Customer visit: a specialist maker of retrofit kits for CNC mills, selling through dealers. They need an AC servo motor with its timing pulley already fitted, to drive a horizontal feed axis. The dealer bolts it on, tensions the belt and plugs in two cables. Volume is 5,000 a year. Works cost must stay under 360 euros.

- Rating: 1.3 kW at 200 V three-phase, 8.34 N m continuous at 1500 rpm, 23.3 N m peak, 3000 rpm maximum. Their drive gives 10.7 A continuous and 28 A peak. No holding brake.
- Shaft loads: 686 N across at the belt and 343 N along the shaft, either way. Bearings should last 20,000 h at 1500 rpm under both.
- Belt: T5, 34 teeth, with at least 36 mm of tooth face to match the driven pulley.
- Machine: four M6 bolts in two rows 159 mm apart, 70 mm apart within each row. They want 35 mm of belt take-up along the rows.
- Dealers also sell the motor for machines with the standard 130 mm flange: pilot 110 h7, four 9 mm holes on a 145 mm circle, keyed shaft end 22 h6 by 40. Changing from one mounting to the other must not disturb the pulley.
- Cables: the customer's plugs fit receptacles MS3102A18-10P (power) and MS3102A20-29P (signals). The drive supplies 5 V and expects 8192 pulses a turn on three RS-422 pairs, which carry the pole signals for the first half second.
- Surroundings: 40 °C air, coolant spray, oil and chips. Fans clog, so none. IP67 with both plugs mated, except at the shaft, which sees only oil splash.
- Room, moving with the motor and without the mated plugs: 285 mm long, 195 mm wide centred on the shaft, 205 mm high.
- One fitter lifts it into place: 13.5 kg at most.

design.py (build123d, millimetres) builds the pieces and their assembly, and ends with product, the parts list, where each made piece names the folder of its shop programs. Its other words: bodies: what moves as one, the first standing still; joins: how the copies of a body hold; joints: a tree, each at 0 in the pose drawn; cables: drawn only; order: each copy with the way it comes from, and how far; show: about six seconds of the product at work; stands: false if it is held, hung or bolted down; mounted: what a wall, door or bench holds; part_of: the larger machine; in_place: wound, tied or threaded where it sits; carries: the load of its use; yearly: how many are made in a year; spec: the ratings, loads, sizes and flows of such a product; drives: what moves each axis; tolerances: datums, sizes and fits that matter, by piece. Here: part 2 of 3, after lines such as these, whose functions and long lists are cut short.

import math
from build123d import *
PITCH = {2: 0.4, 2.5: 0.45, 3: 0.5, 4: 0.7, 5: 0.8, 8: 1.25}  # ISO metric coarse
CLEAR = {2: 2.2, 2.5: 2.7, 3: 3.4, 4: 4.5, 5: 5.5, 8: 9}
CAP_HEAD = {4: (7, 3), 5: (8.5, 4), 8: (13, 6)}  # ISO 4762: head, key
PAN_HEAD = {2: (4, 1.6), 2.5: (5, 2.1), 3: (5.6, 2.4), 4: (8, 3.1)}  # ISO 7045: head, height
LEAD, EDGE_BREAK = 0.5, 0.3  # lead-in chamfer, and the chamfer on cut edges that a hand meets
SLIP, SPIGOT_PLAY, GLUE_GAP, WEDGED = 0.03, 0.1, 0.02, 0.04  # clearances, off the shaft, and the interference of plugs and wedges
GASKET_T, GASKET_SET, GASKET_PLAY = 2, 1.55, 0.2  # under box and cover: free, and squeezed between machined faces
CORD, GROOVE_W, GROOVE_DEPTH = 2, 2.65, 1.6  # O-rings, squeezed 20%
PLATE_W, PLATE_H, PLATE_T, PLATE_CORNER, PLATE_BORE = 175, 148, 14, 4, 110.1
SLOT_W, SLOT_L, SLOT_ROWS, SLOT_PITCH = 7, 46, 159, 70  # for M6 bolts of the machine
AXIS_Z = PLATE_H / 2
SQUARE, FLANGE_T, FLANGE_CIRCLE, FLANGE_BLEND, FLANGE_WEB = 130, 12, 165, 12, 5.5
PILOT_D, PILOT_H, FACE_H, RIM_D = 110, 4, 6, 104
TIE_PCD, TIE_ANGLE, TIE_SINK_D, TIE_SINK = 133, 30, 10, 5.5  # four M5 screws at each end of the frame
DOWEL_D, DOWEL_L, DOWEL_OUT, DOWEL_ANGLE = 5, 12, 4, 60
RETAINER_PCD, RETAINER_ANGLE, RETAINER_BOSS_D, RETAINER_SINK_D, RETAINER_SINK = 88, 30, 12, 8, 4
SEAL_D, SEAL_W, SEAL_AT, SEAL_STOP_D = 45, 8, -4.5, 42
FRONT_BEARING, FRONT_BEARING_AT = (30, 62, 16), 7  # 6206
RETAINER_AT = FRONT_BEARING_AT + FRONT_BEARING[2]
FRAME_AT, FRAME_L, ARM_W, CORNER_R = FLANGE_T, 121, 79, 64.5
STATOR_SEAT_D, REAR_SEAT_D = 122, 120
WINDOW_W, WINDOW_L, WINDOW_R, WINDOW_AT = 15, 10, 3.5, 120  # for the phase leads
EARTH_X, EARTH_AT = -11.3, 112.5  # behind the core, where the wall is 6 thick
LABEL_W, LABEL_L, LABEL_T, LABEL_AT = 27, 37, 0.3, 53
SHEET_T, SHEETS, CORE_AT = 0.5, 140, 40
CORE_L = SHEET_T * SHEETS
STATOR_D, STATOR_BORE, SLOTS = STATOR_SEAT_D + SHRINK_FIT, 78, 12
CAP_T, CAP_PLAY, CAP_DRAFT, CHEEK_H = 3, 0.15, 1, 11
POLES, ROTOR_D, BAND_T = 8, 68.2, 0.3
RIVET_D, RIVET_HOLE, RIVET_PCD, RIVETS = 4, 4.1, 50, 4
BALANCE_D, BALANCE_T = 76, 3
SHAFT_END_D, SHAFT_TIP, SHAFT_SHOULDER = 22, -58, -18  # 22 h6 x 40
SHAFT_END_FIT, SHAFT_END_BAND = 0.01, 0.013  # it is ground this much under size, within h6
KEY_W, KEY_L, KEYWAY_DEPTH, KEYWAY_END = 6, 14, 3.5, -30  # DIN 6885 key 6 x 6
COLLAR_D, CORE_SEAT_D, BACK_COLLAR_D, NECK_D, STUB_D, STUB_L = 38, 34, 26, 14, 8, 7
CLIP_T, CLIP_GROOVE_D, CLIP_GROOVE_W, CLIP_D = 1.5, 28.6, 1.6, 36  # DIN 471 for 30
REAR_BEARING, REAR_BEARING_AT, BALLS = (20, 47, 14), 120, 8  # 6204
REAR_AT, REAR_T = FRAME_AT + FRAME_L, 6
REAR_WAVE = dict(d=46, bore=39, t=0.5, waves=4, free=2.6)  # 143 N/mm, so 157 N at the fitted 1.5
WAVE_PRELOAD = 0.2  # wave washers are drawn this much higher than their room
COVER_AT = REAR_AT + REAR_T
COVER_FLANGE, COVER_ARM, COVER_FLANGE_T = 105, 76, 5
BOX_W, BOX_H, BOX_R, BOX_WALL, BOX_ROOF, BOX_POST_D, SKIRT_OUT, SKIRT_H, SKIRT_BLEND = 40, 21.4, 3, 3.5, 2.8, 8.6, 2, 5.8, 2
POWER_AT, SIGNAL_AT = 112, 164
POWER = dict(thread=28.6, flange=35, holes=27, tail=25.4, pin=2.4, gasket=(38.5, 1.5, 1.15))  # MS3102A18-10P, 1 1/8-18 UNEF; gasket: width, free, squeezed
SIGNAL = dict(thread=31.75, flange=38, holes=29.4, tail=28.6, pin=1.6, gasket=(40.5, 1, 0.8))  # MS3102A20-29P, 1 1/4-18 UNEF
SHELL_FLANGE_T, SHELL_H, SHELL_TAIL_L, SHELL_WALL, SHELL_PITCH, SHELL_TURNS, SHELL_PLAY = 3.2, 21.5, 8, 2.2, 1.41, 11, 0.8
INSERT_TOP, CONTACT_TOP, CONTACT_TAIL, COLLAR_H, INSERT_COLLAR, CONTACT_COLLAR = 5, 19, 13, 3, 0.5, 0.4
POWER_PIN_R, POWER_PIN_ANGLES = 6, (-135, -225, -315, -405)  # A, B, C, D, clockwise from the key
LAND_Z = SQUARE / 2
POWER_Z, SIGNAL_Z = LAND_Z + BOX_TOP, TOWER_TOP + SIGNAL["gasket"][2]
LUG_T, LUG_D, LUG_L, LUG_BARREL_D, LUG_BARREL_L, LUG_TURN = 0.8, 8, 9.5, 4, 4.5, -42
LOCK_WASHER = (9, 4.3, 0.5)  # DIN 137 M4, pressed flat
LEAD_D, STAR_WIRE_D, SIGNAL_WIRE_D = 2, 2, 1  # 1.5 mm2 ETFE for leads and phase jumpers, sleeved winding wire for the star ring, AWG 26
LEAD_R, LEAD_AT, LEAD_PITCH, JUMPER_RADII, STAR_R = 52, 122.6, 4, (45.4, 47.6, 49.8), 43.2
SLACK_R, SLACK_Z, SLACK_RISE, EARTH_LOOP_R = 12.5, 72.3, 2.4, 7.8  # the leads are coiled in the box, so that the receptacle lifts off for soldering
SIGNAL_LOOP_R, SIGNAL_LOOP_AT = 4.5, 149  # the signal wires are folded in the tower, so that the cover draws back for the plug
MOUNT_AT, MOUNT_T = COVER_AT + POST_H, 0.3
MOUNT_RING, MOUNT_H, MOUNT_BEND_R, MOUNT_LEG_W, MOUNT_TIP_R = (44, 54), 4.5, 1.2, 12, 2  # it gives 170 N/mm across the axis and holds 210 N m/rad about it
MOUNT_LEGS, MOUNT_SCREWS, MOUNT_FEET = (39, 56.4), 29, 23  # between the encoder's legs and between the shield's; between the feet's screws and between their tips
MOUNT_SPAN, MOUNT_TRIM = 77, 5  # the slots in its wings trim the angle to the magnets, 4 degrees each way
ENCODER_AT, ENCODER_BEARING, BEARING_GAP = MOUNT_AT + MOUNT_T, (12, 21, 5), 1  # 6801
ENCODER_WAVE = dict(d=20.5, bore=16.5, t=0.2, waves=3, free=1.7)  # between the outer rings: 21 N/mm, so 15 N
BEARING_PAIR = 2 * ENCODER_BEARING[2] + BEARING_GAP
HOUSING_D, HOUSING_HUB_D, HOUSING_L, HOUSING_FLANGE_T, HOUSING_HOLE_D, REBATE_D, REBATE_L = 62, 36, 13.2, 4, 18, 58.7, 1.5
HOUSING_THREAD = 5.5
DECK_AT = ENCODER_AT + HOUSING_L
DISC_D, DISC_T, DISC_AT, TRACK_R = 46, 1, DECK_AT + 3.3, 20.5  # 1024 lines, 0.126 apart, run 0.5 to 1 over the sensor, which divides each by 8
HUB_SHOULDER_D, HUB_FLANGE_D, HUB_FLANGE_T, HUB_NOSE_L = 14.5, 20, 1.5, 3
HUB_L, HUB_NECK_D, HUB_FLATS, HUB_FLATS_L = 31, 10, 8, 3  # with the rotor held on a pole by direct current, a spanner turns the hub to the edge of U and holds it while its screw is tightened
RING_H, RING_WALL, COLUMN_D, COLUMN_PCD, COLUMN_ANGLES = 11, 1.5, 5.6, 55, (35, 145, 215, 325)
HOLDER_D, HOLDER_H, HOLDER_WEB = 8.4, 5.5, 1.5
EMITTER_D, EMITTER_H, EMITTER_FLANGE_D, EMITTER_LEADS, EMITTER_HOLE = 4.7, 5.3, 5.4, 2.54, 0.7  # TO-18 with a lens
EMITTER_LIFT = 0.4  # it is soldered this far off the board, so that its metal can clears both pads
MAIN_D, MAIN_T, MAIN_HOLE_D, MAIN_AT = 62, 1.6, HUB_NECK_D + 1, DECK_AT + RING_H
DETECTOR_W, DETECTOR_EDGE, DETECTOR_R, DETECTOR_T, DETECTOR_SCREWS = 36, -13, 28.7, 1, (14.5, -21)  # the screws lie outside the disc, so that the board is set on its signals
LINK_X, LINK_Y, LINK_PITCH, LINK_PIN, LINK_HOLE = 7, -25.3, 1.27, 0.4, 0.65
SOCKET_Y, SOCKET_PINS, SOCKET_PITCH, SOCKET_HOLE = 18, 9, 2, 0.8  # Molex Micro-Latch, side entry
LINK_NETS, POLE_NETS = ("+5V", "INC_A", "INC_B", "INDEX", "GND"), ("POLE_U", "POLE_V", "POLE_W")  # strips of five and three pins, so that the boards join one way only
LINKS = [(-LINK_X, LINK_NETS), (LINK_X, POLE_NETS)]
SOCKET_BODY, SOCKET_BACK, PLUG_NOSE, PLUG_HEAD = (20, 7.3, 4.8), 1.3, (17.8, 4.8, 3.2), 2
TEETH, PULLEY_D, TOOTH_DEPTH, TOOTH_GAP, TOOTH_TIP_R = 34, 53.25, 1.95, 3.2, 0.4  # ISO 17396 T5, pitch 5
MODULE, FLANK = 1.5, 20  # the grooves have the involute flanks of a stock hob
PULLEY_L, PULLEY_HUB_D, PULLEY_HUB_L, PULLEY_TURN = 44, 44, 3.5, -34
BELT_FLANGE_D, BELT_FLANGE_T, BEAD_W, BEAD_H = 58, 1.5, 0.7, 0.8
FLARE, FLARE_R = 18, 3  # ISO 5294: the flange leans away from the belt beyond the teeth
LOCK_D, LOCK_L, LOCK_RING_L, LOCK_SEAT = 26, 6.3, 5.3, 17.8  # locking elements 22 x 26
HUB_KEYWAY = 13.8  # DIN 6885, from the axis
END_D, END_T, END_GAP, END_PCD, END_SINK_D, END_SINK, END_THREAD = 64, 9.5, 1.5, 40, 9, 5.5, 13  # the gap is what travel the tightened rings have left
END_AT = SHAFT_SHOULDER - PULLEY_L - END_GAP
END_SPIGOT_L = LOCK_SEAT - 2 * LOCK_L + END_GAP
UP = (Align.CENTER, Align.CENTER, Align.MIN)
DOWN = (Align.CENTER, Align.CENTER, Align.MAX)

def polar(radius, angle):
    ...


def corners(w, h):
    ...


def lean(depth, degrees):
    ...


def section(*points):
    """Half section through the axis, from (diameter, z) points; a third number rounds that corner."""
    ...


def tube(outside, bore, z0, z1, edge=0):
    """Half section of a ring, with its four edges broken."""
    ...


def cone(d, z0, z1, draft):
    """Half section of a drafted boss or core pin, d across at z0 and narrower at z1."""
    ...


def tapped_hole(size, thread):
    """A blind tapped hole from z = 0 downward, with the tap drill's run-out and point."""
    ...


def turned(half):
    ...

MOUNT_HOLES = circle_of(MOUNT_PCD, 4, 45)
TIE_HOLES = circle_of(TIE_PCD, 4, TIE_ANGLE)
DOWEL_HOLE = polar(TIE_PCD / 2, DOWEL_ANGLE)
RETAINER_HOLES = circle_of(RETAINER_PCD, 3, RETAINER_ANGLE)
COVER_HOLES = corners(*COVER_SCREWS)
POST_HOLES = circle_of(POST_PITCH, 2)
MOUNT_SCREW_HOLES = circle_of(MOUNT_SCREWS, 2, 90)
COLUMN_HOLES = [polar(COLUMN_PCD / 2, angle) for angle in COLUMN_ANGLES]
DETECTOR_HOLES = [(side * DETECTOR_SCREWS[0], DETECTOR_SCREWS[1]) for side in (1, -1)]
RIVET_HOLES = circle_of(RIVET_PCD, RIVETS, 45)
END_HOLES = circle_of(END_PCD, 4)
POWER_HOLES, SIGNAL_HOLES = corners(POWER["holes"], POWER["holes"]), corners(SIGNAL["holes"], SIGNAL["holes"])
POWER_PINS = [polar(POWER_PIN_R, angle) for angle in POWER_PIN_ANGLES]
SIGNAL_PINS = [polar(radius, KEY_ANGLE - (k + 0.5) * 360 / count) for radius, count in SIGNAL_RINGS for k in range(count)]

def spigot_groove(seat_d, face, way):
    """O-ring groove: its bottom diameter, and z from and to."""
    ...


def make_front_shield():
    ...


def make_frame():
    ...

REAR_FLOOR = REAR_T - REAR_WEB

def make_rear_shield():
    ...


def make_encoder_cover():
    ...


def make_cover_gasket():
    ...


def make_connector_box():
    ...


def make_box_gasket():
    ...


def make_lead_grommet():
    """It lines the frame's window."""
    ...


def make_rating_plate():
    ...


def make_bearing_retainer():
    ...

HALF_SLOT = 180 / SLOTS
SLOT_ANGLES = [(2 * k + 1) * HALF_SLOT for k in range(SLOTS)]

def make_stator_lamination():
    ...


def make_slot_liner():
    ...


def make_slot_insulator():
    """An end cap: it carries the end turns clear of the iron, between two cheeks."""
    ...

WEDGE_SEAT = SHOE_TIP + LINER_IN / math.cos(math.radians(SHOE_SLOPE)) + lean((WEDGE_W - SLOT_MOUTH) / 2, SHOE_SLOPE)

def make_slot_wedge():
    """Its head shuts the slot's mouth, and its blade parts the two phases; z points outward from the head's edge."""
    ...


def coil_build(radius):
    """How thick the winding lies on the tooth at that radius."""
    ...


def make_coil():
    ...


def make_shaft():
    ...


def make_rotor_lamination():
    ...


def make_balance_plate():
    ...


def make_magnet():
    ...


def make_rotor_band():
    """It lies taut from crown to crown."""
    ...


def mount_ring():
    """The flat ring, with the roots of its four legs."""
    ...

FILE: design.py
def mount_leg(inside, tip):
    """A leg across +x, from the ring down to a foot that ends at x = tip; inside is its face toward the axis."""
    way = 1 if tip > inside else -1
    back, face = inside + MOUNT_T * (way < 0), inside + MOUNT_T * (way > 0)
    root, small, large = back - way * MOUNT_BEND_R, MOUNT_BEND_R, MOUNT_BEND_R + MOUNT_T
    with BuildPart() as leg:
        with BuildSketch(Plane.XZ):
            with BuildLine():
                RadiusArc((root, MOUNT_H), (face, MOUNT_H - large), way * large)
                Line((face, MOUNT_H - large), (face, large))
                RadiusArc((face, large), (face + way * small, MOUNT_T), -way * small)
                Polyline((face + way * small, MOUNT_T), (tip, MOUNT_T), (tip, 0), (face + way * small, 0))
                RadiusArc((face + way * small, 0), (back, large), way * large)
                Line((back, large), (back, MOUNT_H - large))
                RadiusArc((back, MOUNT_H - large), (root, MOUNT_H - MOUNT_T), -way * small)
                Line((root, MOUNT_H - MOUNT_T), (root, MOUNT_H))
            make_face()
        extrude(amount=MOUNT_LEG_W / 2, both=True)
        fillet(leg.edges().filter_by(Axis.Z).filter_by(lambda edge: abs(edge.center().X - tip) < 0.01), MOUNT_TIP_R)
    return leg.part


def make_encoder_mount():
    """A leaf spring: two legs to the shield give along x, two to the encoder along y, and the ring along the axis; all are stiff about it."""
    shield_leg, encoder_leg = mount_leg(MOUNT_LEGS[1] / 2, MOUNT_SPAN / 2), mount_leg(MOUNT_LEGS[0] / 2, MOUNT_FEET / 2)
    with BuildPart() as mount:
        extrude(Plane.XY.offset(MOUNT_H) * mount_ring(), -MOUNT_T)
        with PolarLocations(0, 2):
            add(shield_leg)
        with PolarLocations(0, 2, 90):
            add(encoder_leg)
        with BuildSketch():
            with Locations(*POST_HOLES):
                SlotCenterToCenter(MOUNT_TRIM, CLEAR[3], rotation=90)
            with Locations(*MOUNT_SCREW_HOLES):
                Circle(CLEAR[2.5] / 2)
        extrude(amount=MOUNT_T, mode=Mode.SUBTRACT)
    return mount.part


HOUSING_BACK = HOUSING_L - HOUSING_FLANGE_T
HOUSING_FRONT = [(HOUSING_HUB_D - 2 * LEAD, 0), (HOUSING_HUB_D, LEAD), (HOUSING_HUB_D, HOUSING_BACK), (HOUSING_D - 2 * LEAD, HOUSING_BACK), (HOUSING_D, HOUSING_BACK + LEAD)]
HOUSING_REBATE = [(REBATE_D - 2 * LEAD, HOUSING_L), (REBATE_D, HOUSING_L - LEAD), (REBATE_D, HOUSING_L - REBATE_L - 0.2), (HOUSING_D, HOUSING_L - REBATE_L - 0.2)]
HOUSING_SEAT_D = ENCODER_BEARING[1] + GLUE_GAP
HOUSING_SEAT = [(HOUSING_SEAT_D + 0.6, 0), (HOUSING_SEAT_D, 0.3), (HOUSING_SEAT_D, BEARING_PAIR), (HOUSING_HOLE_D, BEARING_PAIR), (HOUSING_HOLE_D, HOUSING_L)]


def make_encoder_housing():
    with BuildPart() as housing:
        revolve(section(*HOUSING_FRONT, *HOUSING_REBATE[::-1], *HOUSING_SEAT[::-1]), Axis.Z)
        with Locations(*COLUMN_HOLES):
            Hole(2.5 / 2)
        with Locations(*DETECTOR_HOLES):
            Hole(2 / 2)
        with Locations(*[Location((x, y, 0), (180, 0, 0)) for x, y in MOUNT_SCREW_HOLES]):
            add(tapped_hole(2.5, HOUSING_THREAD), mode=Mode.SUBTRACT)
    return housing.part


HUB_SEAT, HUB_JOURNAL_D, HUB_NOSE_D = DISC_AT - ENCODER_AT, ENCODER_BEARING[0] - GLUE_GAP, 12
HUB_FRONT = [(HUB_JOURNAL_D - 0.6, 0), (HUB_JOURNAL_D, 0.3), (HUB_JOURNAL_D, BEARING_PAIR), (HUB_SHOULDER_D, BEARING_PAIR),
             (HUB_SHOULDER_D, HUB_SEAT - HUB_FLANGE_T), (HUB_FLANGE_D, HUB_SEAT - HUB_FLANGE_T)]
HUB_BACK = [(HUB_NECK_D - 0.6, HUB_L), (HUB_NECK_D, HUB_L - 0.3), (HUB_NECK_D, HUB_SEAT + HUB_NOSE_L), (HUB_NOSE_D - 0.6, HUB_SEAT + HUB_NOSE_L), (HUB_NOSE_D, HUB_SEAT + HUB_NOSE_L - 0.3),
            (HUB_NOSE_D, HUB_SEAT), (HUB_FLANGE_D, HUB_SEAT)]
HUB_BORE = [(STUB_D + 0.6, 0), (STUB_D, 0.3), (STUB_D, STUB_L + 1), (CLEAR[4], STUB_L + 1)]


def make_encoder_shaft():
    with BuildPart() as hub:
        revolve(section(*HUB_FRONT, *HUB_BACK[::-1], (CLEAR[4], HUB_L), *HUB_BORE[::-1]), Axis.Z)
        with Locations((0, 0, HUB_L)), PolarLocations(HUB_FLATS / 2, 2):
            Box(HUB_NECK_D, HUB_NECK_D, HUB_FLATS_L, align=(Align.MIN, Align.CENTER, Align.MAX), mode=Mode.SUBTRACT)
    return hub.part


def make_code_disc():
    return turned(tube(DISC_D, HUB_NOSE_D + 0.4, 0, DISC_T))  # centred optically, then bonded


def make_dust_ring():
    inside, slope = REBATE_D + 0.2, 2 * lean(RING_H + REBATE_L, 0.6)
    outside = inside + 2 * RING_WALL
    with BuildPart() as ring:
        revolve(section((inside, -REBATE_L), (outside, -REBATE_L), (outside - slope, RING_H), (inside - slope, RING_H)), Axis.Z)
        with Locations(*COLUMN_HOLES):
            add(turned(cone(COLUMN_D, RING_H, 0, 0.6)))
        with BuildSketch(Plane.XY.offset(RING_H)):
            with Locations((0, -TRACK_R)):
                Circle(HOLDER_D / 2)
                Rectangle(2 * HOLDER_WEB, inside / 2 + 0.5 - TRACK_R, align=(Align.CENTER, Align.MAX))
        extrude(amount=-HOLDER_H, taper=1)
        with Locations(*COLUMN_HOLES):
            add(turned(cone(CLEAR[2.5] + 0.3, 0, RING_H, 0.6)), mode=Mode.SUBTRACT)
        with Locations((0, -TRACK_R, RING_H)):
            CounterBoreHole(EMITTER_D / 2 + 0.1, EMITTER_FLANGE_D / 2 + 0.15, 1.2)
    return ring.part


def make_detector_board():
    with BuildPart() as board:
        with BuildSketch():
            Circle(DETECTOR_R)
            with Locations((0, DETECTOR_EDGE)):
                Rectangle(DETECTOR_W, DETECTOR_R, align=(Align.CENTER, Align.MAX), mode=Mode.INTERSECT)
            with Locations(*DETECTOR_HOLES):
                Circle(CLEAR[2] / 2, mode=Mode.SUBTRACT)
        extrude(amount=DETECTOR_T)
    return board.part


def make_main_board():
    with BuildPart() as board:
        Cylinder(MAIN_D / 2, MAIN_T, align=UP)
        Hole(MAIN_HOLE_D / 2)
        with Locations(*COLUMN_HOLES):
            Hole(CLEAR[2.5] / 2)
        for x, nets in LINKS:
            with Locations((x, LINK_Y)), GridLocations(LINK_PITCH, 0, len(nets), 1):
                Hole(LINK_HOLE / 2)
        with Locations((0, -TRACK_R)), GridLocations(EMITTER_LEADS, 0, 2, 1):
            Hole(EMITTER_HOLE / 2)
        with Locations((0, SOCKET_Y)), GridLocations(SOCKET_PITCH, 0, SOCKET_PINS, 1):
            Hole(SOCKET_HOLE / 2)
    return board.part


def make_board_link(pins):
    with BuildPart() as link:
        Box(pins * LINK_PITCH, 2.1, 2.5, align=UP)
        with GridLocations(LINK_PITCH, 0, pins, 1):
            Box(LINK_PIN, LINK_PIN, RING_H - DETECTOR_T + MAIN_T + 1, align=UP)
    return link.part


def make_emitter():
    with BuildPart() as led:
        Cylinder(EMITTER_D / 2, EMITTER_H, align=UP)
        fillet(led.edges().sort_by(Axis.Z)[-1], EMITTER_D / 3)
        Cylinder(EMITTER_FLANGE_D / 2, 0.5, align=UP)
        with GridLocations(EMITTER_LEADS, 0, 2, 1):
            Cylinder(0.45 / 2, 3, align=DOWN)
    return led.part


SOCKET_MOUTH = SOCKET_BODY[1] - SOCKET_BACK


def make_board_socket():
    with BuildPart() as socket:
        with Locations((0, -SOCKET_BACK, 0)):
            Box(*SOCKET_BODY, align=(Align.CENTER, Align.MIN, Align.MIN))
        with Locations((0, SOCKET_MOUTH, SOCKET_BODY[2] / 2)):
            Box(*PLUG_NOSE, align=(Align.CENTER, Align.MAX, Align.CENTER), mode=Mode.SUBTRACT)
            Box(3, PLUG_NOSE[1], SOCKET_BODY[2], align=(Align.CENTER, Align.MAX, Align.MIN), mode=Mode.SUBTRACT)  # keyway
        with GridLocations(SOCKET_PITCH, 0, SOCKET_PINS, 1):
            Box(0.5, 0.5, 3, align=DOWN)
    return socket.part


def make_board_plug():
    with BuildPart() as plug:
        Box(PLUG_NOSE[0] + WEDGED, *PLUG_NOSE[1:], align=(Align.CENTER, Align.MAX, Align.CENTER))
        Box(2.8, PLUG_NOSE[1], SOCKET_BODY[2] / 2, align=(Align.CENTER, Align.MAX, Align.MIN))  # key
        Box(SOCKET_BODY[0], PLUG_HEAD, SOCKET_BODY[2] - 0.3, align=(Align.CENTER, Align.MIN, Align.CENTER))
    return plug.part


# ================================================================ plate and pulley
def plate_outline():
    with BuildSketch() as outline:
        RectangleRounded(PLATE_W, PLATE_H, PLATE_CORNER)
    return outline.sketch


def make_adapter_plate():
    with BuildPart() as plate:
        extrude(plate_outline(), -PLATE_T)
        Hole(PLATE_BORE / 2)
        chamfer(plate.edges().filter_by(Plane.XY), LEAD)
        with BuildSketch():
            with Locations(*MOUNT_HOLES):
                Circle(8 / 2)
            with GridLocations(SLOT_ROWS, SLOT_PITCH, 2, 2):
                SlotOverall(SLOT_L, SLOT_W, rotation=90)
        extrude(amount=-PLATE_T, mode=Mode.SUBTRACT)
        chamfer(plate.edges(Select.LAST).filter_by(Plane.XY), EDGE_BREAK)
    return plate.part


PULLEY_BORE = [(LOCK_D + 2 * LEAD, -PULLEY_L), (LOCK_D, LEAD - PULLEY_L), (LOCK_D, LOCK_SEAT - PULLEY_L), (SHAFT_END_D, LOCK_SEAT - PULLEY_L), (SHAFT_END_D, -LEAD), (SHAFT_END_D + 2 * LEAD, 0)]


def tooth_gap():
    """One groove along +x, with the involute flanks that the hob leaves."""
    tip, root, base = PULLEY_D / 2, PULLEY_D / 2 - TOOTH_DEPTH, MODULE * TEETH / 2 * math.cos(math.radians(FLANK))
    involute = lambda r: math.tan(math.acos(base / r)) - math.acos(base / r)
    flank = [polar(r, math.degrees(TOOTH_GAP / 2 / tip + involute(r) - involute(tip))) for r in (root, (root + tip) / 2, tip + 0.1)]
    other = [(x, -y) for x, y in flank]
    with BuildSketch() as gap:
        with BuildLine():
            ThreePointArc(*flank)
            Polyline(flank[-1], (tip + 1, 0), other[-1])
            ThreePointArc(*other[::-1])
            ThreePointArc(other[0], (root, 0), flank[0])
        make_face()
    return gap.sketch


def toothed_outline():
    with BuildSketch() as outline:
        with Locations(Rotation(0, 0, 180 / TEETH)):
            Circle(PULLEY_D / 2)
        with PolarLocations(0, TEETH, 180 / TEETH):
            add(tooth_gap(), mode=Mode.SUBTRACT)
        fillet(outline.vertices().filter_by(lambda v: math.hypot(v.X, v.Y) > PULLEY_D / 2 - 0.01), TOOTH_TIP_R)
    return outline.sketch


def pulley_blank():
    """The pulley before its hub is rolled over the belt flange."""
    teeth = toothed_outline()
    with BuildPart() as pulley:
        revolve(section(*PULLEY_BORE, (PULLEY_HUB_D, 0), (PULLEY_HUB_D, -PULLEY_HUB_L), (PULLEY_D, -PULLEY_HUB_L), (PULLEY_D, LEAD - PULLEY_L), (PULLEY_D - 2 * LEAD, -PULLEY_L)), Axis.Z)
        with BuildSketch():
            Circle(PULLEY_D)
            add(teeth, mode=Mode.SUBTRACT)
            Rectangle(HUB_KEYWAY, KEY_W, align=(Align.MIN, Align.CENTER))
        extrude(amount=-PULLEY_L, mode=Mode.SUBTRACT)
        with Locations(*[Location((x, y, -PULLEY_L), (180, 0, 0)) for x, y in END_HOLES]):
            add(tapped_hole(5, END_THREAD), mode=Mode.SUBTRACT)
    return pulley.part


def make_pulley():
    seat = BELT_FLANGE_T - PULLEY_HUB_L
    with BuildPart() as pulley:
        add(pulley_blank())
        revolve(tube(PULLEY_HUB_D + 2 * BEAD_W, PULLEY_HUB_D - 1, seat, seat + BEAD_H), Axis.Z)
        revolve(tube(PULLEY_HUB_D + 1, PULLEY_HUB_D - 2 * BEAD_W, -BEAD_H, 0), Axis.Z, mode=Mode.SUBTRACT)
    return pulley.part


BELT_FLANGE_BORE = PULLEY_HUB_D + 0.2


def flared_face(lift, inside, outside):
    """A face of the belt flange as (diameter, z), lift above the one that the belt meets."""
    knee = PULLEY_D - 2 * lean(lift, FLARE / 2)
    return [(inside, lift), (knee, lift, FLARE_R + BELT_FLANGE_T - lift), (outside, lift + lean((outside - knee) / 2, FLARE))]


def make_belt_flange():
    return turned(section(*flared_face(0, BELT_FLANGE_BORE, BELT_FLANGE_D), *flared_face(BELT_FLANGE_T, BELT_FLANGE_BORE, BELT_FLANGE_D)[::-1]))


END_SPIGOT_D, END_BORE = LOCK_D - 0.1, SHAFT_END_D + 0.1
END_BACK = [(END_SPIGOT_D - 0.6, END_SPIGOT_L), (END_SPIGOT_D, END_SPIGOT_L - 0.3), (END_SPIGOT_D, 0), (END_D - 2 * LEAD, 0), (END_D, -LEAD)]
END_FRONT = [(END_D - 2 * LEAD, -END_T), (END_D, LEAD - END_T)]


def make_end_flange():
    with BuildPart() as flange:
        revolve(section(*END_BACK, *END_FRONT[::-1], (END_BORE + 0.6, -END_T), (END_BORE, 0.3 - END_T), (END_BORE, END_SPIGOT_L)), Axis.Z)
        with Locations(*[Location((x, y, -END_T), (180, 0, 0)) for x, y in END_HOLES]):
            CounterBoreHole(CLEAR[5] / 2, END_SINK_D / 2, END_SINK)
        chamfer(flange.edges(Select.LAST).filter_by(GeomType.CIRCLE).group_by(Axis.Z)[0], EDGE_BREAK)
    return flange.part


def make_locking_ring(outer):
    """One of a pair of taper rings; pushed together they grip shaft and hub."""
    thin, thick, slip = SHAFT_END_D + 0.8, LOCK_D - 0.8, LOCK_L - LOCK_RING_L
    taper = lambda z: thin + (thick - thin) * -z / LOCK_L
    if outer:
        return turned(section((taper(0), 0), (LOCK_D + WEDGED, 0), (LOCK_D + WEDGED, -LOCK_RING_L), (taper(-LOCK_RING_L), -LOCK_RING_L)))
    bore = SHAFT_END_D - SHAFT_END_FIT - WEDGED
    return turned(section((bore, -slip), (taper(-slip), -slip), (taper(-LOCK_L), -LOCK_L), (bore, -LOCK_L)))


def make_key():
    with BuildPart() as key:
        with BuildSketch(Plane.XZ):
            SlotOverall(KEY_L, KEY_W, rotation=90)
        extrude(amount=-KEY_W)
    return key.part


# ================================================================ standard parts
def make_cap_screw(size, length):
    head, key = CAP_HEAD[size]
    tip = 0.6 * min(1, size / 5)
    with BuildPart() as screw:
        revolve(section((0, -length), (size - 2 * tip, -length), (size, tip - length), (size, 0), (head, 0), (head, 0.9 * size), (head - 0.17 * size, size), (0, size)), Axis.Z)
        with BuildSketch(Plane.XY.offset(size)):
            RegularPolygon(key / 2, 6, major_radius=False)
        extrude(amount=-0.55 * size, mode=Mode.SUBTRACT)
    return screw.part


def make_pan_screw(size, length):
    head, height = PAN_HEAD[size]
    tip = 0.12 * size
    with BuildPart() as screw:
        revolve(section((0, -length), (size - 2 * tip, -length), (size, tip - length), (size, 0), (head, 0), (head, height), (0, height)), Axis.Z)
        fillet(screw.edges().filter_by(GeomType.CIRCLE).sort_by(Axis.Z)[-1], height / 2)
        with Locations((0, 0, height)), PolarLocations(0, 2, 0, 180):
            Box(head / 2, size / 5, height / 2, align=DOWN, mode=Mode.SUBTRACT)
    return screw.part


def make_bearing_ring(bearing, outer):
    bore, outside, width = bearing
    race = bore + 0.32 * (outside - bore)
    return turned(tube(outside, race + 0.6, 0, width, 0.3) if outer else tube(race, bore, 0, width, 0.3))


def make_main_bearing(bearing, outer):
    """A sealed deep groove bearing: the inner ring with its balls, or the outer ring with its seals."""
    bore, outside, width = bearing
    pitch_d, ball_d = (bore + outside) / 2, 0.3 * (outside - bore)
    inner_land, outer_land = pitch_d - 0.6 * ball_d, pitch_d + 0.6 * ball_d
    with BuildPart() as ring:
        if outer:
            revolve(tube(outside, outer_land, 0, width, 0.5), Axis.Z)
            with Locations((0, 0, width / 2)):
                Torus(pitch_d / 2, ball_d / 2 + 0.03, mode=Mode.SUBTRACT)
            for z in (0.5, width - 1.5):
                revolve(tube(outer_land + 1, inner_land + 0.4, z, z + 1), Axis.Z)
        else:
            revolve(tube(inner_land, bore, 0, width, 0.5), Axis.Z)
            with Locations((0, 0, width / 2)), PolarLocations(pitch_d / 2, BALLS):
                Sphere(ball_d / 2, rotation=(0, 90, 0))
    return ring.part


def make_o_ring(bore):
    with BuildPart() as ring:
        Torus((bore + CORD) / 2, CORD / 2)
    return ring.part


def make_oil_seal():
    """Its open side, +z, faces the machine's oil; grease lies between the main lip and the second one at its back."""
    lip = FRONT_BEARING[0] - 0.5
    return turned(section((lip + 0.2, 0.2), (lip + 2.5, 0), (SEAL_D - 1, 0), (SEAL_D, 0.5), (SEAL_D, SEAL_W), (SEAL_D - 3.5, SEAL_W), (SEAL_D - 3.5, 1.8), (lip + 5.5, 1.8),
                          (lip + 5, 6.5), (lip + 2, 6.5), (lip, 5), (lip + 2.5, 2), (lip + 2.5, 1), (lip + 0.2, 0.7)))


def make_circlip():
    with BuildPart() as clip:
        with BuildSketch():
            with Locations((0, -0.7)):
                Circle(CLIP_D / 2 - 0.7)
            with PolarLocations(CLIP_GROOVE_D / 2 + 2.4, 2, 78, 48):
                Circle(2.6)
                Circle(1, mode=Mode.SUBTRACT)
            Circle(CLIP_GROOVE_D / 2, mode=Mode.SUBTRACT)
            Rectangle(2.5, CLIP_D, align=(Align.CENTER, Align.MIN), mode=Mode.SUBTRACT)
        extrude(amount=CLIP_T)
    return clip.part


WAVE_AT = REAR_BEARING_AT + REAR_BEARING[2]


def make_wave_washer(kind, room):
    """Drawn a little higher than its room."""
    rise, angles = room + WAVE_PRELOAD - kind["t"], [45 * k / kind["waves"] for k in range(8 * kind["waves"])]
    height = lambda angle: rise * (1 + math.cos(math.radians(kind["waves"] * angle))) / 2 - WAVE_PRELOAD / 2
    wave = lambda d: Edge.make_spline([Vector(*polar(d / 2, a), height(a)) for a in angles], periodic=True, parameters=list(range(len(angles) + 1)))
    with BuildPart() as washer:
        add(Solid.extrude(Face.make_surface_from_curves(wave(kind["bore"]), wave(kind["d"])), (0, 0, kind["t"])))
    return washer.part


def make_rivet():
    grip = CORE_L + 2 * BALANCE_T
    with BuildPart() as rivet:
        with BuildSketch(Plane.XZ):
            with BuildLine():
                RadiusArc((0, 2.4), (3.5, 0), 3.75)
                Polyline((3.5, 0), (RIVET_D / 2, 0), (RIVET_D / 2, -grip), (3.5, -grip))
                RadiusArc((3.5, -grip), (0, -grip - 2.4), 3.75)
                Line((0, -grip - 2.4), (0, 2.4))
            make_face()
        revolve(axis=Axis.Z)
    return rivet.part


def make_dowel(d, length):
    return turned(section((0, 0), (d - 0.6, 0), (d, 0.6), (d, length - 0.6), (d - 0.6, length), (0, length)))


def make_earth_lug():
    with BuildPart() as lug:
        with BuildSketch():
            Circle(LUG_D / 2)
            Rectangle(LUG_L, LUG_BARREL_D - 1, align=(Align.MIN, Align.CENTER))
            Circle(4.3 / 2, mode=Mode.SUBTRACT)
        extrude(amount=LUG_T)
        with BuildSketch(Plane.YZ.offset(LUG_L)):
            with Locations((0, LUG_BARREL_D / 2 + 0.1)):
                Circle(LUG_BARREL_D / 2)
        extrude(amount=-LUG_BARREL_L)
    return lug.part


def make_lock_washer():
    return turned(tube(*LOCK_WASHER[:2], 0, LOCK_WASHER[2]))


def make_receptacle_shell(kind):
    d, first = kind["thread"], SHELL_H - 2.5 - SHELL_TURNS * SHELL_PITCH
    crests = [point for k in range(SHELL_TURNS) for point in ((d - 1.5, first + k * SHELL_PITCH), (d, first + (k + 0.5) * SHELL_PITCH))]
    with BuildPart() as shell:
        with BuildSketch():
            RectangleRounded(kind["flange"], kind["flange"], 3.5)
            with Locations(*corners(kind["holes"], kind["holes"])):
                Circle(3.2 / 2, mode=Mode.SUBTRACT)
        extrude(amount=SHELL_FLANGE_T)
        revolve(section((0, -SHELL_TAIL_L), (kind["tail"], -SHELL_TAIL_L), (kind["tail"], 1), (d - 1.5, 1), *crests, (d - 1.5, SHELL_H - 2.5), (d - 1.5, SHELL_H - LEAD), (d - 2.5, SHELL_H), (0, SHELL_H)), Axis.Z)
        with Locations((0, 0, SHELL_H)):
            CounterBoreHole(kind["tail"] / 2 - 1.2, d / 2 - SHELL_WALL, SHELL_H - INSERT_TOP)
        Cylinder(kind["tail"] / 2 - 1.2 + INSERT_COLLAR, COLLAR_H, mode=Mode.SUBTRACT)
        with Locations((0, SHELL_WALL - d / 2, INSERT_TOP)):
            Box(2.2, 2.4, SHELL_H - INSERT_TOP - 1, align=UP)  # key
    return shell.part


def make_receptacle_insert(kind, pins):
    with BuildPart() as insert:
        with Locations((0, 0, INSERT_TOP)):
            Cylinder(kind["tail"] / 2 - 1.2, INSERT_TOP + SHELL_TAIL_L, align=DOWN)
        Cylinder(kind["tail"] / 2 - 1.2 + INSERT_COLLAR, COLLAR_H)
        with Locations(*pins):
            Hole(kind["pin"] / 2)
            Cylinder(kind["pin"] / 2 + CONTACT_COLLAR, COLLAR_H, mode=Mode.SUBTRACT)
    return insert.part


def make_contact(kind):
    with BuildPart() as pin:
        with Locations((0, 0, CONTACT_TOP)):
            Cylinder(kind["pin"] / 2, CONTACT_TOP + CONTACT_TAIL, align=DOWN)
        fillet(pin.edges().filter_by(GeomType.CIRCLE).sort_by(Axis.Z)[-1], 0.4 * kind["pin"])
        Cylinder(kind["pin"] / 2 + CONTACT_COLLAR, COLLAR_H)
    return pin.part


def make_receptacle_gasket(kind):
    """Its lip shows round the receptacle's flange."""
    width, free, _ = kind["gasket"]
    with BuildPart() as gasket:
        with BuildSketch():
            RectangleRounded(width, width, BOX_R)
            Circle(kind["thread"] / 2 + GASKET_PLAY, mode=Mode.SUBTRACT)
            with Locations(*corners(kind["holes"], kind["holes"])):
                Circle(CLEAR[3] / 2, mode=Mode.SUBTRACT)
        extrude(amount=free)
    return gasket.part


def make_power_gasket():
    return make_receptacle_gasket(POWER)


def make_signal_gasket():
    return make_receptacle_gasket(SIGNAL)


# ================================================================ places
MOTOR = Location(Plane(origin=(0, 0, AXIS_Z), x_dir=(-1, 0, 0), z_dir=(0, 1, 0)))
FLIP = Rotation(0, 180, 0)
SUNK = (GASKET_T - GASKET_SET) / 2  # a gasket is drawn free, as deep in each face
CORE_MIDDLE, SECOND_BEARING_AT = CORE_AT + CORE_L / 2, ENCODER_AT + ENCODER_BEARING[2] + BEARING_GAP


def fixed(z, x=0, y=0, turn=0):
    return MOTOR * Location((x, y, z), (0, 0, turn))


def turning(z, x=0, y=0, turn=0):
    return MOTOR * Rotation(0, 0, PULLEY_TURN) * Location((x, y, z), (0, 0, turn))


def on_top(behind, height, x=0, y=0):
    return Location((x, behind + y, AXIS_Z + height))


def under(kind, height):
    """Where a receptacle's gasket lies."""
    return height - sum(kind["gasket"][1:]) / 2


def o_ring_at(seat_d, face, way):
    return sum(spigot_groove(seat_d, face, way)[1:]) / 2


if __name__ == "__main__":
    stator_sheet, rotor_sheet, insulator, coil = make_stator_lamination(), make_rotor_lamination(), make_slot_insulator(), make_coil()
    magnet, balance_plate, rivet, dowel = make_magnet(), make_balance_plate(), make_rivet(), make_dowel(DOWEL_D, DOWEL_L)
    liner, wedge = make_slot_liner(), make_slot_wedge()
    small_inner, small_outer = make_bearing_ring(ENCODER_BEARING, False), make_bearing_ring(ENCODER_BEARING, True)
    lock_inner, lock_outer = make_locking_ring(False), make_locking_ring(True)
    power_pin, signal_pin, m5x16 = make_contact(POWER), make_contact(SIGNAL), make_cap_screw(5, 16)
    lock_seats = [SHAFT_SHOULDER - PULLEY_L + LOCK_SEAT - k * LOCK_L for k in range(2)]
    assembly = Compound(children=[
        fixed(FRAME_AT) * make_frame(),  # Frame-1
        fixed(0) * make_front_shield(),  # Front shield-1
        fixed(REAR_AT) * make_rear_shield(),  # Rear shield-1
        fixed(COVER_AT) * make_encoder_cover(),  # Encoder cover-1
        fixed(COVER_AT - SUNK) * make_cover_gasket(),  # Cover gasket-1
        on_top(POWER_AT, LAND_Z) * make_connector_box(),  # Connector box-1
        on_top(POWER_AT, LAND_Z - SUNK) * make_box_gasket(),  # Box gasket-1
        on_top(LABEL_AT, LAND_Z) * make_rating_plate(),  # Rating plate-1
        fixed(0) * make_adapter_plate(),  # Adapter plate-1
        *[fixed(CORE_AT + k * SHEET_T) * stator_sheet for k in range(SHEETS)],  # Stator lamination
        *[place * insulator for place in (fixed(CORE_AT) * FLIP, fixed(CORE_AT + CORE_L))],  # Slot insulator
        *[fixed(CORE_MIDDLE, turn=angle) * liner for angle in SLOT_ANGLES],  # Slot liner
        *[fixed(CORE_MIDDLE, turn=angle - HALF_SLOT) * coil for angle in SLOT_ANGLES],  # Coil
        *[fixed(CORE_MIDDLE, turn=angle) * Location(Plane((WEDGE_SEAT, 0, 0), (0, 1, 0), (1, 0, 0))) * wedge for angle in SLOT_ANGLES],  # Slot wedge
        turning(0) * make_shaft(),  # Shaft-1
        *[turning(CORE_AT + k * SHEET_T) * rotor_sheet for k in range(SHEETS)],  # Rotor lamination
        *[turning(z) * balance_plate for z in (CORE_AT - BALANCE_T, CORE_AT + CORE_L)],  # Balance plate
        *[turning(CORE_AT + CORE_L + BALANCE_T, x, y) * rivet for x, y in RIVET_HOLES],  # Rotor rivet
        *[turning(CORE_MIDDLE, turn=k * 360 / POLES) * magnet for k in range(POLES)],  # Magnet

        turning(CORE_MIDDLE) * make_rotor_band(),  # Rotor band-1
        turning(FRONT_BEARING_AT) * make_main_bearing(FRONT_BEARING, False),  # Front bearing inner ring-1
        fixed(FRONT_BEARING_AT) * make_main_bearing(FRONT_BEARING, True),  # Front bearing outer ring-1
        turning(REAR_BEARING_AT) * make_main_bearing(REAR_BEARING, False),  # Rear bearing inner ring-1
        fixed(REAR_BEARING_AT) * make_main_bearing(REAR_BEARING, True),  # Rear bearing outer ring-1
        turning(FRONT_BEARING_AT - CLIP_T) * make_circlip(),  # Circlip-1
        fixed(RETAINER_AT) * make_bearing_retainer(),  # Bearing retainer-1
        fixed(WAVE_AT) * make_wave_washer(REAR_WAVE, REAR_AT + REAR_FLOOR - WAVE_AT),  # Wave washer-1
        fixed(SEAL_AT + SEAL_W) * FLIP * make_oil_seal(),  # Oil seal-1
        fixed(o_ring_at(STATOR_SEAT_D, FLANGE_T, 1)) * make_o_ring(STATOR_SEAT_D - 2 * CORD),  # Front O-ring-1
        fixed(o_ring_at(REAR_SEAT_D, REAR_AT, -1)) * make_o_ring(REAR_SEAT_D - 2 * CORD),  # Rear O-ring-1
        *[fixed(z, *DOWEL_HOLE) * dowel for z in (FRAME_AT - DOWEL_OUT, REAR_AT + DOWEL_OUT - DOWEL_L)],  # Dowel
        *[fixed(TIE_SINK, x, y) * FLIP * m5x16 for x, y in TIE_HOLES],  # Front screw
        *[fixed(COVER_AT, x, y) * m5x16 for x, y in TIE_HOLES],  # Rear screw
        *[fixed(RETAINER_SINK - FACE_H, x, y) * FLIP * make_cap_screw(4, 30) for x, y in RETAINER_HOLES],  # Retainer screw
        *[fixed(COVER_AT + COVER_FLANGE_T, x, y) * make_cap_screw(4, 12) for x, y in COVER_HOLES],  # Cover screw
        *[fixed(FLANGE_T, x, y) * make_cap_screw(8, 20) for x, y in MOUNT_HOLES],  # Motor bolt
        on_top(POWER_AT, POWER_Z) * make_receptacle_shell(POWER),  # Power receptacle-1
        on_top(POWER_AT, POWER_Z) * make_receptacle_insert(POWER, POWER_PINS),  # Power insert-1
        *[on_top(POWER_AT, POWER_Z, x, y) * power_pin for x, y in POWER_PINS],  # Power contact
        on_top(POWER_AT, under(POWER, POWER_Z)) * make_power_gasket(),  # Power gasket-1
        *[on_top(POWER_AT, POWER_Z + SHELL_FLANGE_T, x, y) * make_pan_screw(3, 30) for x, y in POWER_HOLES],  # Box screw
        on_top(EARTH_AT, LAND_Z, EARTH_X) * Rotation(0, 0, LUG_TURN) * make_earth_lug(),  # Earth lug-1
        on_top(EARTH_AT, LAND_Z + LUG_T, EARTH_X) * make_lock_washer(),  # Earth washer-1
        on_top(EARTH_AT, LAND_Z + LUG_T + LOCK_WASHER[2], EARTH_X) * make_pan_screw(4, 6),  # Earth screw-1
        on_top(WINDOW_AT, LAND_Z) * make_lead_grommet(),  # Lead grommet-1
        on_top(SIGNAL_AT, SIGNAL_Z) * make_receptacle_shell(SIGNAL),  # Signal receptacle-1
        on_top(SIGNAL_AT, SIGNAL_Z) * make_receptacle_insert(SIGNAL, SIGNAL_PINS),  # Signal insert-1
        *[on_top(SIGNAL_AT, SIGNAL_Z, x, y) * signal_pin for x, y in SIGNAL_PINS],  # Signal contact
        on_top(SIGNAL_AT, under(SIGNAL, SIGNAL_Z)) * make_signal_gasket(),  # Signal gasket-1
        *[on_top(SIGNAL_AT, SIGNAL_Z + SHELL_FLANGE_T, x, y) * make_pan_screw(3, 8) for x, y in SIGNAL_HOLES],  # Receptacle screw
        fixed(MOUNT_AT) * make_encoder_mount(),  # Encoder mount-1
        fixed(ENCODER_AT) * make_encoder_housing(),  # Encoder housing-1
        turning(ENCODER_AT) * make_encoder_shaft(),  # Encoder shaft-1
        *[turning(z) * small_inner for z in (ENCODER_AT, SECOND_BEARING_AT)],  # Encoder bearing inner ring
        *[fixed(z) * small_outer for z in (ENCODER_AT, SECOND_BEARING_AT)],  # Encoder bearing outer ring
        fixed(SECOND_BEARING_AT - BEARING_GAP) * make_wave_washer(ENCODER_WAVE, BEARING_GAP),  # Encoder wave washer-1
        turning(DISC_AT) * make_code_disc(),  # Code disc-1
        turning(ENCODER_AT + HUB_L) * make_cap_screw(4, 30),  # Coupling screw-1
        fixed(DECK_AT) * make_detector_board(),  # Detector board-1
        fixed(DECK_AT + DETECTOR_T, -LINK_X, LINK_Y) * make_board_link(len(LINK_NETS)),  # Board link-1
        fixed(DECK_AT + DETECTOR_T, LINK_X, LINK_Y) * make_board_link(len(POLE_NETS)),  # Pole link-1
        fixed(DECK_AT) * make_dust_ring(),  # Dust ring-1
        fixed(MAIN_AT) * make_main_board(),  # Main board-1
        fixed(MAIN_AT - EMITTER_LIFT, 0, -TRACK_R) * FLIP * make_emitter(),  # Emitter-1
        fixed(MAIN_AT + MAIN_T, 0, SOCKET_Y) * make_board_socket(),  # Board socket-1
        fixed(MAIN_AT + MAIN_T + SOCKET_BODY[2] / 2, 0, SOCKET_Y + SOCKET_MOUTH) * make_board_plug(),  # Board plug-1
        *[fixed(MOUNT_AT, x, y) * FLIP * make_pan_screw(2.5, 5) for x, y in MOUNT_SCREW_HOLES],  # Mount screw
        *[fixed(ENCODER_AT, x, y) * make_pan_screw(3, 5) for x, y in POST_HOLES],  # Wing screw
        *[fixed(DECK_AT + DETECTOR_T, x, y) * make_pan_screw(2, 5) for x, y in DETECTOR_HOLES],  # Detector screw
        *[fixed(MAIN_AT + MAIN_T, x, y) * make_pan_screw(2.5, 16) for x, y in COLUMN_HOLES],  # Board screw
        turning(KEYWAY_END - KEY_L / 2, 0, SHAFT_END_D / 2 - KEYWAY_DEPTH) * make_key(),  # Key-1
        turning(SHAFT_SHOULDER, turn=90) * make_pulley(),  # Pulley-1
        turning(SHAFT_SHOULDER - PULLEY_HUB_L) * make_belt_flange(),  # Belt flange-1
        *[turning(z) * lock_outer for z in lock_seats],  # Outer locking ring
        *[turning(z) * lock_inner for z in lock_seats],  # Inner locking ring
        turning(END_AT) * make_end_flange(),  # End flange-1
        *[turning(END_AT - END_T + END_SINK, x, y) * FLIP * m5x16 for x, y in END_HOLES],  # Pulley screw
    ])


# ================================================================ product
def copies(name, count):
    return [f"{name}-{k + 1}" for k in range(count)]


def each(name, count, way, travel):
    """Copies that go on one after another."""
    return [{"put": [copy], "from": way, "travel": travel} for copy in copies(name, count)]


def put(names, way, travel):
    return {"put": [names] if isinstance(names, str) else names, "from": way, "travel": travel}


def made(folder, material, finish, **more):
    return {"folder": folder, "material": material, "finish": finish, **more}


def bought(name, material, finish, grams, **more):
    return {"bought": name, "material": material, "finish": finish, "grams": grams, **more}


def point(x, y, z):
    """A point of the motor's frame in the product's."""
    return [-x, z, AXIS_Z + y]


def way(x, y, z):
    return [-x, z, y]


def wire(d, colour, *stations):
    """A wire through (point, direction) pairs of the motor's frame; a wide bend gets a station at its middle, which keeps it round."""
    given = [(Vector(at), Vector(heading).normalized()) for at, heading in stations]
    through = given[:1]
    for (a, u), (b, v) in zip(given, given[1:]):
        if u.get_angle(v) > 50:
            reach = (b - a).length / math.cos(math.radians(u.get_angle(v) / 4)) ** 2
            through.append(((a + b) / 2 + (u - v) * reach / 8, ((b - a) * 6 - (u + v) * reach).normalized()))
        through.append((b, v))
    return {"d": d, "finish": f"{colour} plastic", "through": [["frame", point(*at), way(*heading)] for at, heading in through]}


def on_coil(radius, angle, lift=0.5):
    return (*polar(radius, angle), CORE_AT + CORE_L + CAP_T + coil_build(radius) + lift)


def contact_tail(pin, behind, height):
    return -pin[0], height - CONTACT_TAIL, behind + pin[1]


def jumper(d, radius, start, span, colour):
    """From one coil's rear end over its neighbours to another's."""
    lifts = (0.5, 1.4, 1.4, 0.5)
    angles = [start - span * k / (len(lifts) - 1) for k in range(len(lifts))]
    return wire(d, colour, *[(on_coil(radius, angle, lift), (*polar(1, angle - 90), 0)) for angle, lift in zip(angles, lifts)])


def in_box(angle, radius, height, heading, rise=0):
    """A station round the power receptacle's axis; heading is the wire's angle to the radius."""
    (x, y), (u, v) = polar(radius, angle), polar(1, angle + heading)
    return (-x, height, POWER_AT + y), (-u, rise, v)


def phase_lead(k, side, colour):
    """From the top coil or one beside it, over the insulator's rim, through the grommet and clockwise round the box to its contact."""
    x, level, contact = side * LEAD_PITCH, SLACK_Z + k * SLACK_RISE, POWER_PIN_ANGLES[k]
    start = on_coil(LEAD_R, 90 - side * 360 / SLOTS), (-0.85 * side, 0.2, 0.45) if side else (0, 0.6, 0.8)
    window = [((x, REAR_SEAT_D / 2 - 1, LEAD_AT), (-0.15 * side, 1, 0)), ((x - 0.4 * side - 0.4, LAND_Z - 2, LEAD_AT), (-0.2, 1, 0))]
    first, last, tail = 35 + 5 * k, contact + 100, POWER_Z - CONTACT_TAIL
    turn = [in_box(first, SLACK_R, level - 1, -90, 0.45), *[in_box(first + (last - first) * n / (2 * k + 1), SLACK_R, level, -90) for n in range(1, 2 * k + 2)]]
    return wire(LEAD_D, colour, start, *window, *turn, in_box(contact + 55, SLACK_R - 2, (2 * level + tail) / 3, -113, (tail - level) / 18), in_box(contact, POWER_PIN_R, tail, -124, (tail - level) / 15))


def earth_lead():
    """From the lug once round under the contacts, and up to D."""
    x, y = polar(LUG_L, LUG_TURN)
    start = (-EARTH_X - x, LAND_Z + LUG_BARREL_D / 2, EARTH_AT + y), (-x, 0, y)
    loop = [in_box(LUG_TURN - 90 + 45 * n, EARTH_LOOP_R, LAND_Z + LUG_BARREL_D / 2 + 0.55 * n, 90, 0.09) for n in range(1, 9)]
    return wire(LEAD_D, "green", start, *loop, in_box(POWER_PIN_ANGLES[3], POWER_PIN_R + 1, POWER_Z - CONTACT_TAIL, 100, 0.4))


def signal_wire(k, colour):
    """From the plug up past the main board, forward, back again and up to its contact."""
    x, z, y, r = ((SOCKET_PINS - 1) / 2 - k) * SOCKET_PITCH, MAIN_AT + MAIN_T + SOCKET_BODY[2] / 2, MAIN_D / 2 + 0.5, SIGNAL_LOOP_R
    up, forward, back = (0, 1, 0), (0, 0, -1), (0, 0, 1)
    return wire(SIGNAL_WIRE_D, colour, ((x, SOCKET_Y + SOCKET_MOUTH + PLUG_HEAD, z), up), ((x, y, z), up), ((x, y + r, z - r), forward), ((x, y + r, SIGNAL_LOOP_AT), forward),
                ((x, y + 2 * r, SIGNAL_LOOP_AT - r), up), ((x, y + 3 * r, SIGNAL_LOOP_AT), back), (contact_tail(SIGNAL_PINS[k], SIGNAL_AT, SIGNAL_Z), (0, 1, 0.5)))


def sealing_screw(head, size, length, finish, grams):
    """Its hole leads inside, so an O-ring lies in a groove under its head."""
    thread = {"male": True, "d": size, "pitch": PITCH[size], "from": [0, 0, 0], "to": [0, 0, -length]}
    return bought(f"sealing screw M{size} x {length}, {head}, NBR O-ring under the head", "steel", finish, grams, threads=[thread])


def wave_washer(kind, bearing, grams):
    name = "wave spring washer {bore} x {d} x {t}, {waves} waves, free height {free}".format(**kind)
    return bought(f"{name}, for bearing {bearing}", "spring steel", BLACKENED, grams, flexible=True)


PHASES = [(-1, "red"), (0, "white"), (1, "blue")]  # U, V, W: side of the top coil, colour
SIGNAL_COLOURS = ("blue", "white", "yellow", "grey", "green", "orange", "black", "red", "brown")
FRONT, REAR, ABOVE = [0, -1, 0], [0, 1, 0], [0, 0, 1]
radial = lambda angle: way(*polar(1, angle), 0)
STATOR_SHEETS, ROTOR_SHEETS = copies("Stator lamination", SHEETS), copies("Rotor lamination", SHEETS)
LINK_STRIPS = ["Board link-1", "Pole link-1"]
BLACK, BLACKENED = "black paint", "blackened steel"
POWER_NAME, SIGNAL_NAME = "receptacle MS3102A18-10P, 4 pins, 500 V 23 A", "receptacle MS3102A20-29P, 17 pins, 5 V signals"
LOCK_NAME = "taper locking element 22 x 26 x 6.3"
FRONT_BEARING_NAME, REAR_BEARING_NAME = "ball bearing 6206-2RS 30 x 62 x 16", "ball bearing 6204-2RS 20 x 47 x 14"

product = {
    "name": "AC servo motor 1.3 kW with adapter plate and timing pulley",
    "yearly": 5000,
    "pieces": {
        "Frame": made("frame", "aluminium 6063-T6", BLACK),
        "Front shield": made("front_shield", "aluminium A380", BLACK),  # its masked, turned faces stay bright
        "Rear shield": made("rear_shield", "aluminium A380", BLACK),
        "Encoder cover": made("encoder_cover", "aluminium A380", BLACK),
        "Connector box": made("connector_box", "aluminium A380", BLACK),
        "Cover gasket": made("cover_gasket", "rubber NBR", "black rubber"),
        "Box gasket": made("box_gasket", "rubber NBR", "black rubber"),
        "Power gasket": made("power_gasket", "rubber NBR", "black rubber"),
        "Signal gasket": made("signal_gasket", "rubber NBR", "black rubber"),
        "Rating plate": made("rating_plate", "aluminium 1050-H14", "aluminium"),
        "Adapter plate": made("adapter_plate", "mild steel S235", BLACKENED),
        "Stator lamination": made("stator_lamination", "electrical steel M400-50A", "steel"),
        "Slot insulator": made("slot_insulator", "PPS-GF40", "#d8cf9a plastic"),  # caps and wedges lie on the class F winding; PPS is V0 by nature
        "Slot wedge": made("slot_wedge", "PPS-GF40", "#d8cf9a plastic"),
        "Shaft": made("shaft", "steel C45", "steel"),
        "Rotor lamination": made("rotor_lamination", "electrical steel M400-50A", "steel"),
        "Balance plate": made("balance_plate", "aluminium 5052-H32", "aluminium"),
        "Bearing retainer": made("bearing_retainer", "mild steel S235", "zinc steel"),
        "Encoder mount": made("encoder_mount", "stainless spring steel 301", "stainless steel"),
        "Encoder housing": made("encoder_housing", "aluminium 6061-T6", "aluminium"),
        "Encoder shaft": made("encoder_shaft", "stainless steel 303", "stainless steel"),
        "Dust ring": made("dust_ring", "PBT-GF30", "black plastic"),
        "Detector board": made("detector_board", "FR4", "green plastic"),
        "Main board": made("main_board", "FR4", "green plastic"),
        "Pulley": made("pulley", "steel C45", "steel", set=True),
        "Belt flange": made("belt_flange", "steel DC01", BLACKENED),
        "End flange": made("end_flange", "steel C45", BLACKENED),
        "Slot liner": bought("aramid slot paper 0.25, class F, cut and creased from the roll", "aramid paper", "#efe6c8 plastic", 0.9),
        "Coil": bought("enamelled copper wire 0.63, grade 2, class F, 102 turns of the motor winding, 200 V 10.7 A", "copper", "copper", 58),
        "Magnet": bought("NdFeB N38SH magnet tile 22 x 4 x 69, crowned, plated", "steel", "nickel", 39),  # sintered NdFeB, north and south in turn
        "Rotor band": bought("glass banding tape with epoxy, 3 layers of 0.1", "glass fibre", "#c9c08a plastic", 9),
        "Rotor rivet": {"bought": "RIVET 4x76"},
        "Front bearing inner ring": bought(FRONT_BEARING_NAME, "bearing steel", "steel", 92),
        "Front bearing outer ring": bought(FRONT_BEARING_NAME, "bearing steel", "steel", 108),
        "Rear bearing inner ring": bought(REAR_BEARING_NAME, "bearing steel", "steel", 48),
        "Rear bearing outer ring": bought(REAR_BEARING_NAME, "bearing steel", "steel", 58),
        "Encoder bearing inner ring": {"bought": "BEARING 6801"},
        "Encoder bearing outer ring": {"bought": "BEARING 6801"},
        "Circlip": bought("circlip DIN 471 30 x 1.5", "spring steel", BLACKENED, 3.3, flexible=True),
        "Wave washer": wave_washer(REAR_WAVE, "6204", 1.8),
        "Encoder wave washer": wave_washer(ENCODER_WAVE, "6801", 0.2),
        "Oil seal": bought("shaft seal DIN 3760 AS 30 x 45 x 8 NBR, two lips, greased", "rubber NBR", "black rubber", 11),
        "Front O-ring": {"bought": "ORING 118x2", "material": "rubber NBR"},
        "Rear O-ring": {"bought": "ORING 116x2", "material": "rubber NBR"},
        "Dowel": {"bought": "ISO2338 5x12"},
        "Front screw": {"bought": "ISO4762 M5x16", "finish": BLACKENED},
        "Rear screw": {"bought": "ISO4762 M5x16", "finish": BLACKENED},
        "Pulley screw": {"bought": "ISO4762 M5x16", "finish": BLACKENED},
        "Retainer screw": sealing_screw("socket cap head", 4, 30, BLACKENED, 3.6),
        "Cover screw": {"bought": "ISO4762 M4x12", "finish": BLACKENED},
        "Coupling screw": {"bought": "ISO4762 M4x30"},
        "Motor bolt": {"bought": "ISO4762 M8x20", "finish": BLACKENED},
        "Box screw": sealing_screw("pan head, cross recess", 3, 30, "zinc steel", 1.7),
        "Receptacle screw": sealing_screw("pan head, cross recess", 3, 8, "zinc steel", 0.7),
        "Earth screw": {"bought": "ISO7045 M4x6"},  # the frame is masked bare under its lug
        "Earth washer": {"bought": "DIN137 M4"},
        "Lead grommet": bought("oval lead-through grommet for a 15 x 10 hole, NBR", "rubber NBR", "black rubber", 0.4),
        "Mount screw": {"bought": "ISO7045 M2.5x5"},
        "Wing screw": {"bought": "ISO7045 M3x5"},
        "Detector screw": {"bought": "ISO7045 M2x5"},
        "Board screw": {"bought": "ISO7045 M2.5x16"},
        "Earth lug": bought("ring terminal M4 for 1.5 mm2", "copper", "tin", 1),
        "Power receptacle": bought(POWER_NAME, "aluminium", "#4a4436 paint", 20),
        "Power insert": bought(POWER_NAME, "bakelite", "black plastic", 6),
        "Power contact": bought(POWER_NAME, "brass", "silver", 1.2),
        "Signal receptacle": bought(SIGNAL_NAME, "aluminium", "#4a4436 paint", 24),
        "Signal insert": bought(SIGNAL_NAME, "bakelite", "black plastic", 7),
        "Signal contact": bought(SIGNAL_NAME, "brass", "silver", 0.5),
        "Code disc": bought("glass code disc 46 x 1, 1024 lines, index and U, V, W tracks for 8 poles", "glass", "clear", 4),
        "Emitter": bought("encoder LED, 850 nm point source with collimating lens, TO-18, 50 mA, 125 C", "steel", "nickel", 0.4),
        "Board link": bought("board stacking header 1 x 5, pitch 1.27", "brass", "black plastic", 0.25),  # both links are brass pins in a plastic bar
        "Pole link": bought("board stacking header 1 x 3, pitch 1.27", "brass", "black plastic", 0.15),
        "Board socket": bought("connector Molex Micro-Latch 53254-0970, 9 ways, 105 C", "PA6", "white plastic", 0.6),
        "Board plug": bought("plug Molex Micro-Latch 51065-0900 with crimp contacts, 105 C", "PA6", "white plastic", 0.5),
        "Key": bought("parallel key DIN 6885 A 6 x 6 x 14", "steel C45", "steel", 3.6),
        "Outer locking ring": bought(LOCK_NAME, "steel", "steel", 3.5),
        "Inner locking ring": bought(LOCK_NAME, "steel", "steel", 3.5),
    },
    "bodies": {
        "frame": ["Frame-1"],
        "rotor": ["Shaft-1", *ROTOR_SHEETS, *copies("Balance plate", 2), *copies("Rotor rivet", RIVETS), *copies("Magnet", POLES), "Rotor band-1",
                  "Front bearing inner ring-1", "Rear bearing inner ring-1", "Circlip-1", "Encoder shaft-1", *copies("Encoder bearing inner ring", 2), "Code disc-1", "Coupling screw-1",
                  "Key-1", "Pulley-1", "Belt flange-1", *copies("Outer locking ring", 2), *copies("Inner locking ring", 2), "End flange-1", *copies("Pulley screw", 4)],
    },
    "joins": [
        *[[a, b, "weld"] for a, b in zip(STATOR_SHEETS, STATOR_SHEETS[1:])],  # laser seams down the four notches
        *[[sheet, "Frame-1", "press"] for sheet in STATOR_SHEETS],  # shrunk in against the step
        ["Lead grommet-1", "Frame-1", "press"],
        *[[coil, insulator, "tie"] for coil in copies("Coil", SLOTS) for insulator in copies("Slot insulator", 2)],  # wound on by needle
        *[[liner, f"Coil-{k + 1}", "glue"] for k, liner in enumerate(copies("Slot liner", SLOTS))],  # the impregnating varnish
        *[[wedge, liner, "glue"] for wedge, liner in zip(copies("Slot wedge", SLOTS), copies("Slot liner", SLOTS))],
        *[[sheet, "Shaft-1", "press"] for sheet in ROTOR_SHEETS],
        *[[magnet, ROTOR_SHEETS[SHEETS // 2], "glue"] for magnet in copies("Magnet", POLES)],
        *[["Rotor band-1", magnet, "glue"] for magnet in copies("Magnet", POLES)],
        ["Front bearing inner ring-1", "Shaft-1", "press"],
        ["Rear bearing inner ring-1", "Shaft-1", "press"],
        *[[ring, "Encoder shaft-1", "glue"] for ring in copies("Encoder bearing inner ring", 2)],  # retaining compound; a jig holds the front one flush against the spring while it cures
        *[[ring, "Encoder housing-1", "glue"] for ring in copies("Encoder bearing outer ring", 2)],  # they are bonded while the spring presses them apart, so no play is left
        ["Oil seal-1", "Front shield-1", "press"],
        *[[dowel, "Frame-1", "press"] for dowel in copies("Dowel", 2)],
        ["Code disc-1", "Encoder shaft-1", "glue"],
        ["Rating plate-1", "Frame-1", "glue"],
        *[[link, board, "solder"] for link in LINK_STRIPS for board in ("Detector board-1", "Main board-1")],
        ["Emitter-1", "Main board-1", "solder"],
        ["Board socket-1", "Main board-1", "solder"],
        ["Board plug-1", "Board socket-1", "press"],  # a friction lock that a hand undoes
        ["Pulley-1", "Belt flange-1", "stake"],
        *[[ring, "Shaft-1", "press"] for ring in copies("Inner locking ring", 2)],  # these rings slide in loose, and the end flange's screws wedge them tight
        *[[ring, "Pulley-1", "press"] for ring in copies("Outer locking ring", 2)],
    ],
    "joints": [{"name": "shaft", "type": "hinge", "on": "frame", "moves": "rotor", "at": point(0, 0, 0), "axis": FRONT}],
    "drives": [{"joint": "shaft", "by": ["Coil-1", "Magnet-1"], "rated": 8.34, "peak": 23.3, "speed": 18000, "brake": False}],  # all twelve coils drive all eight magnets
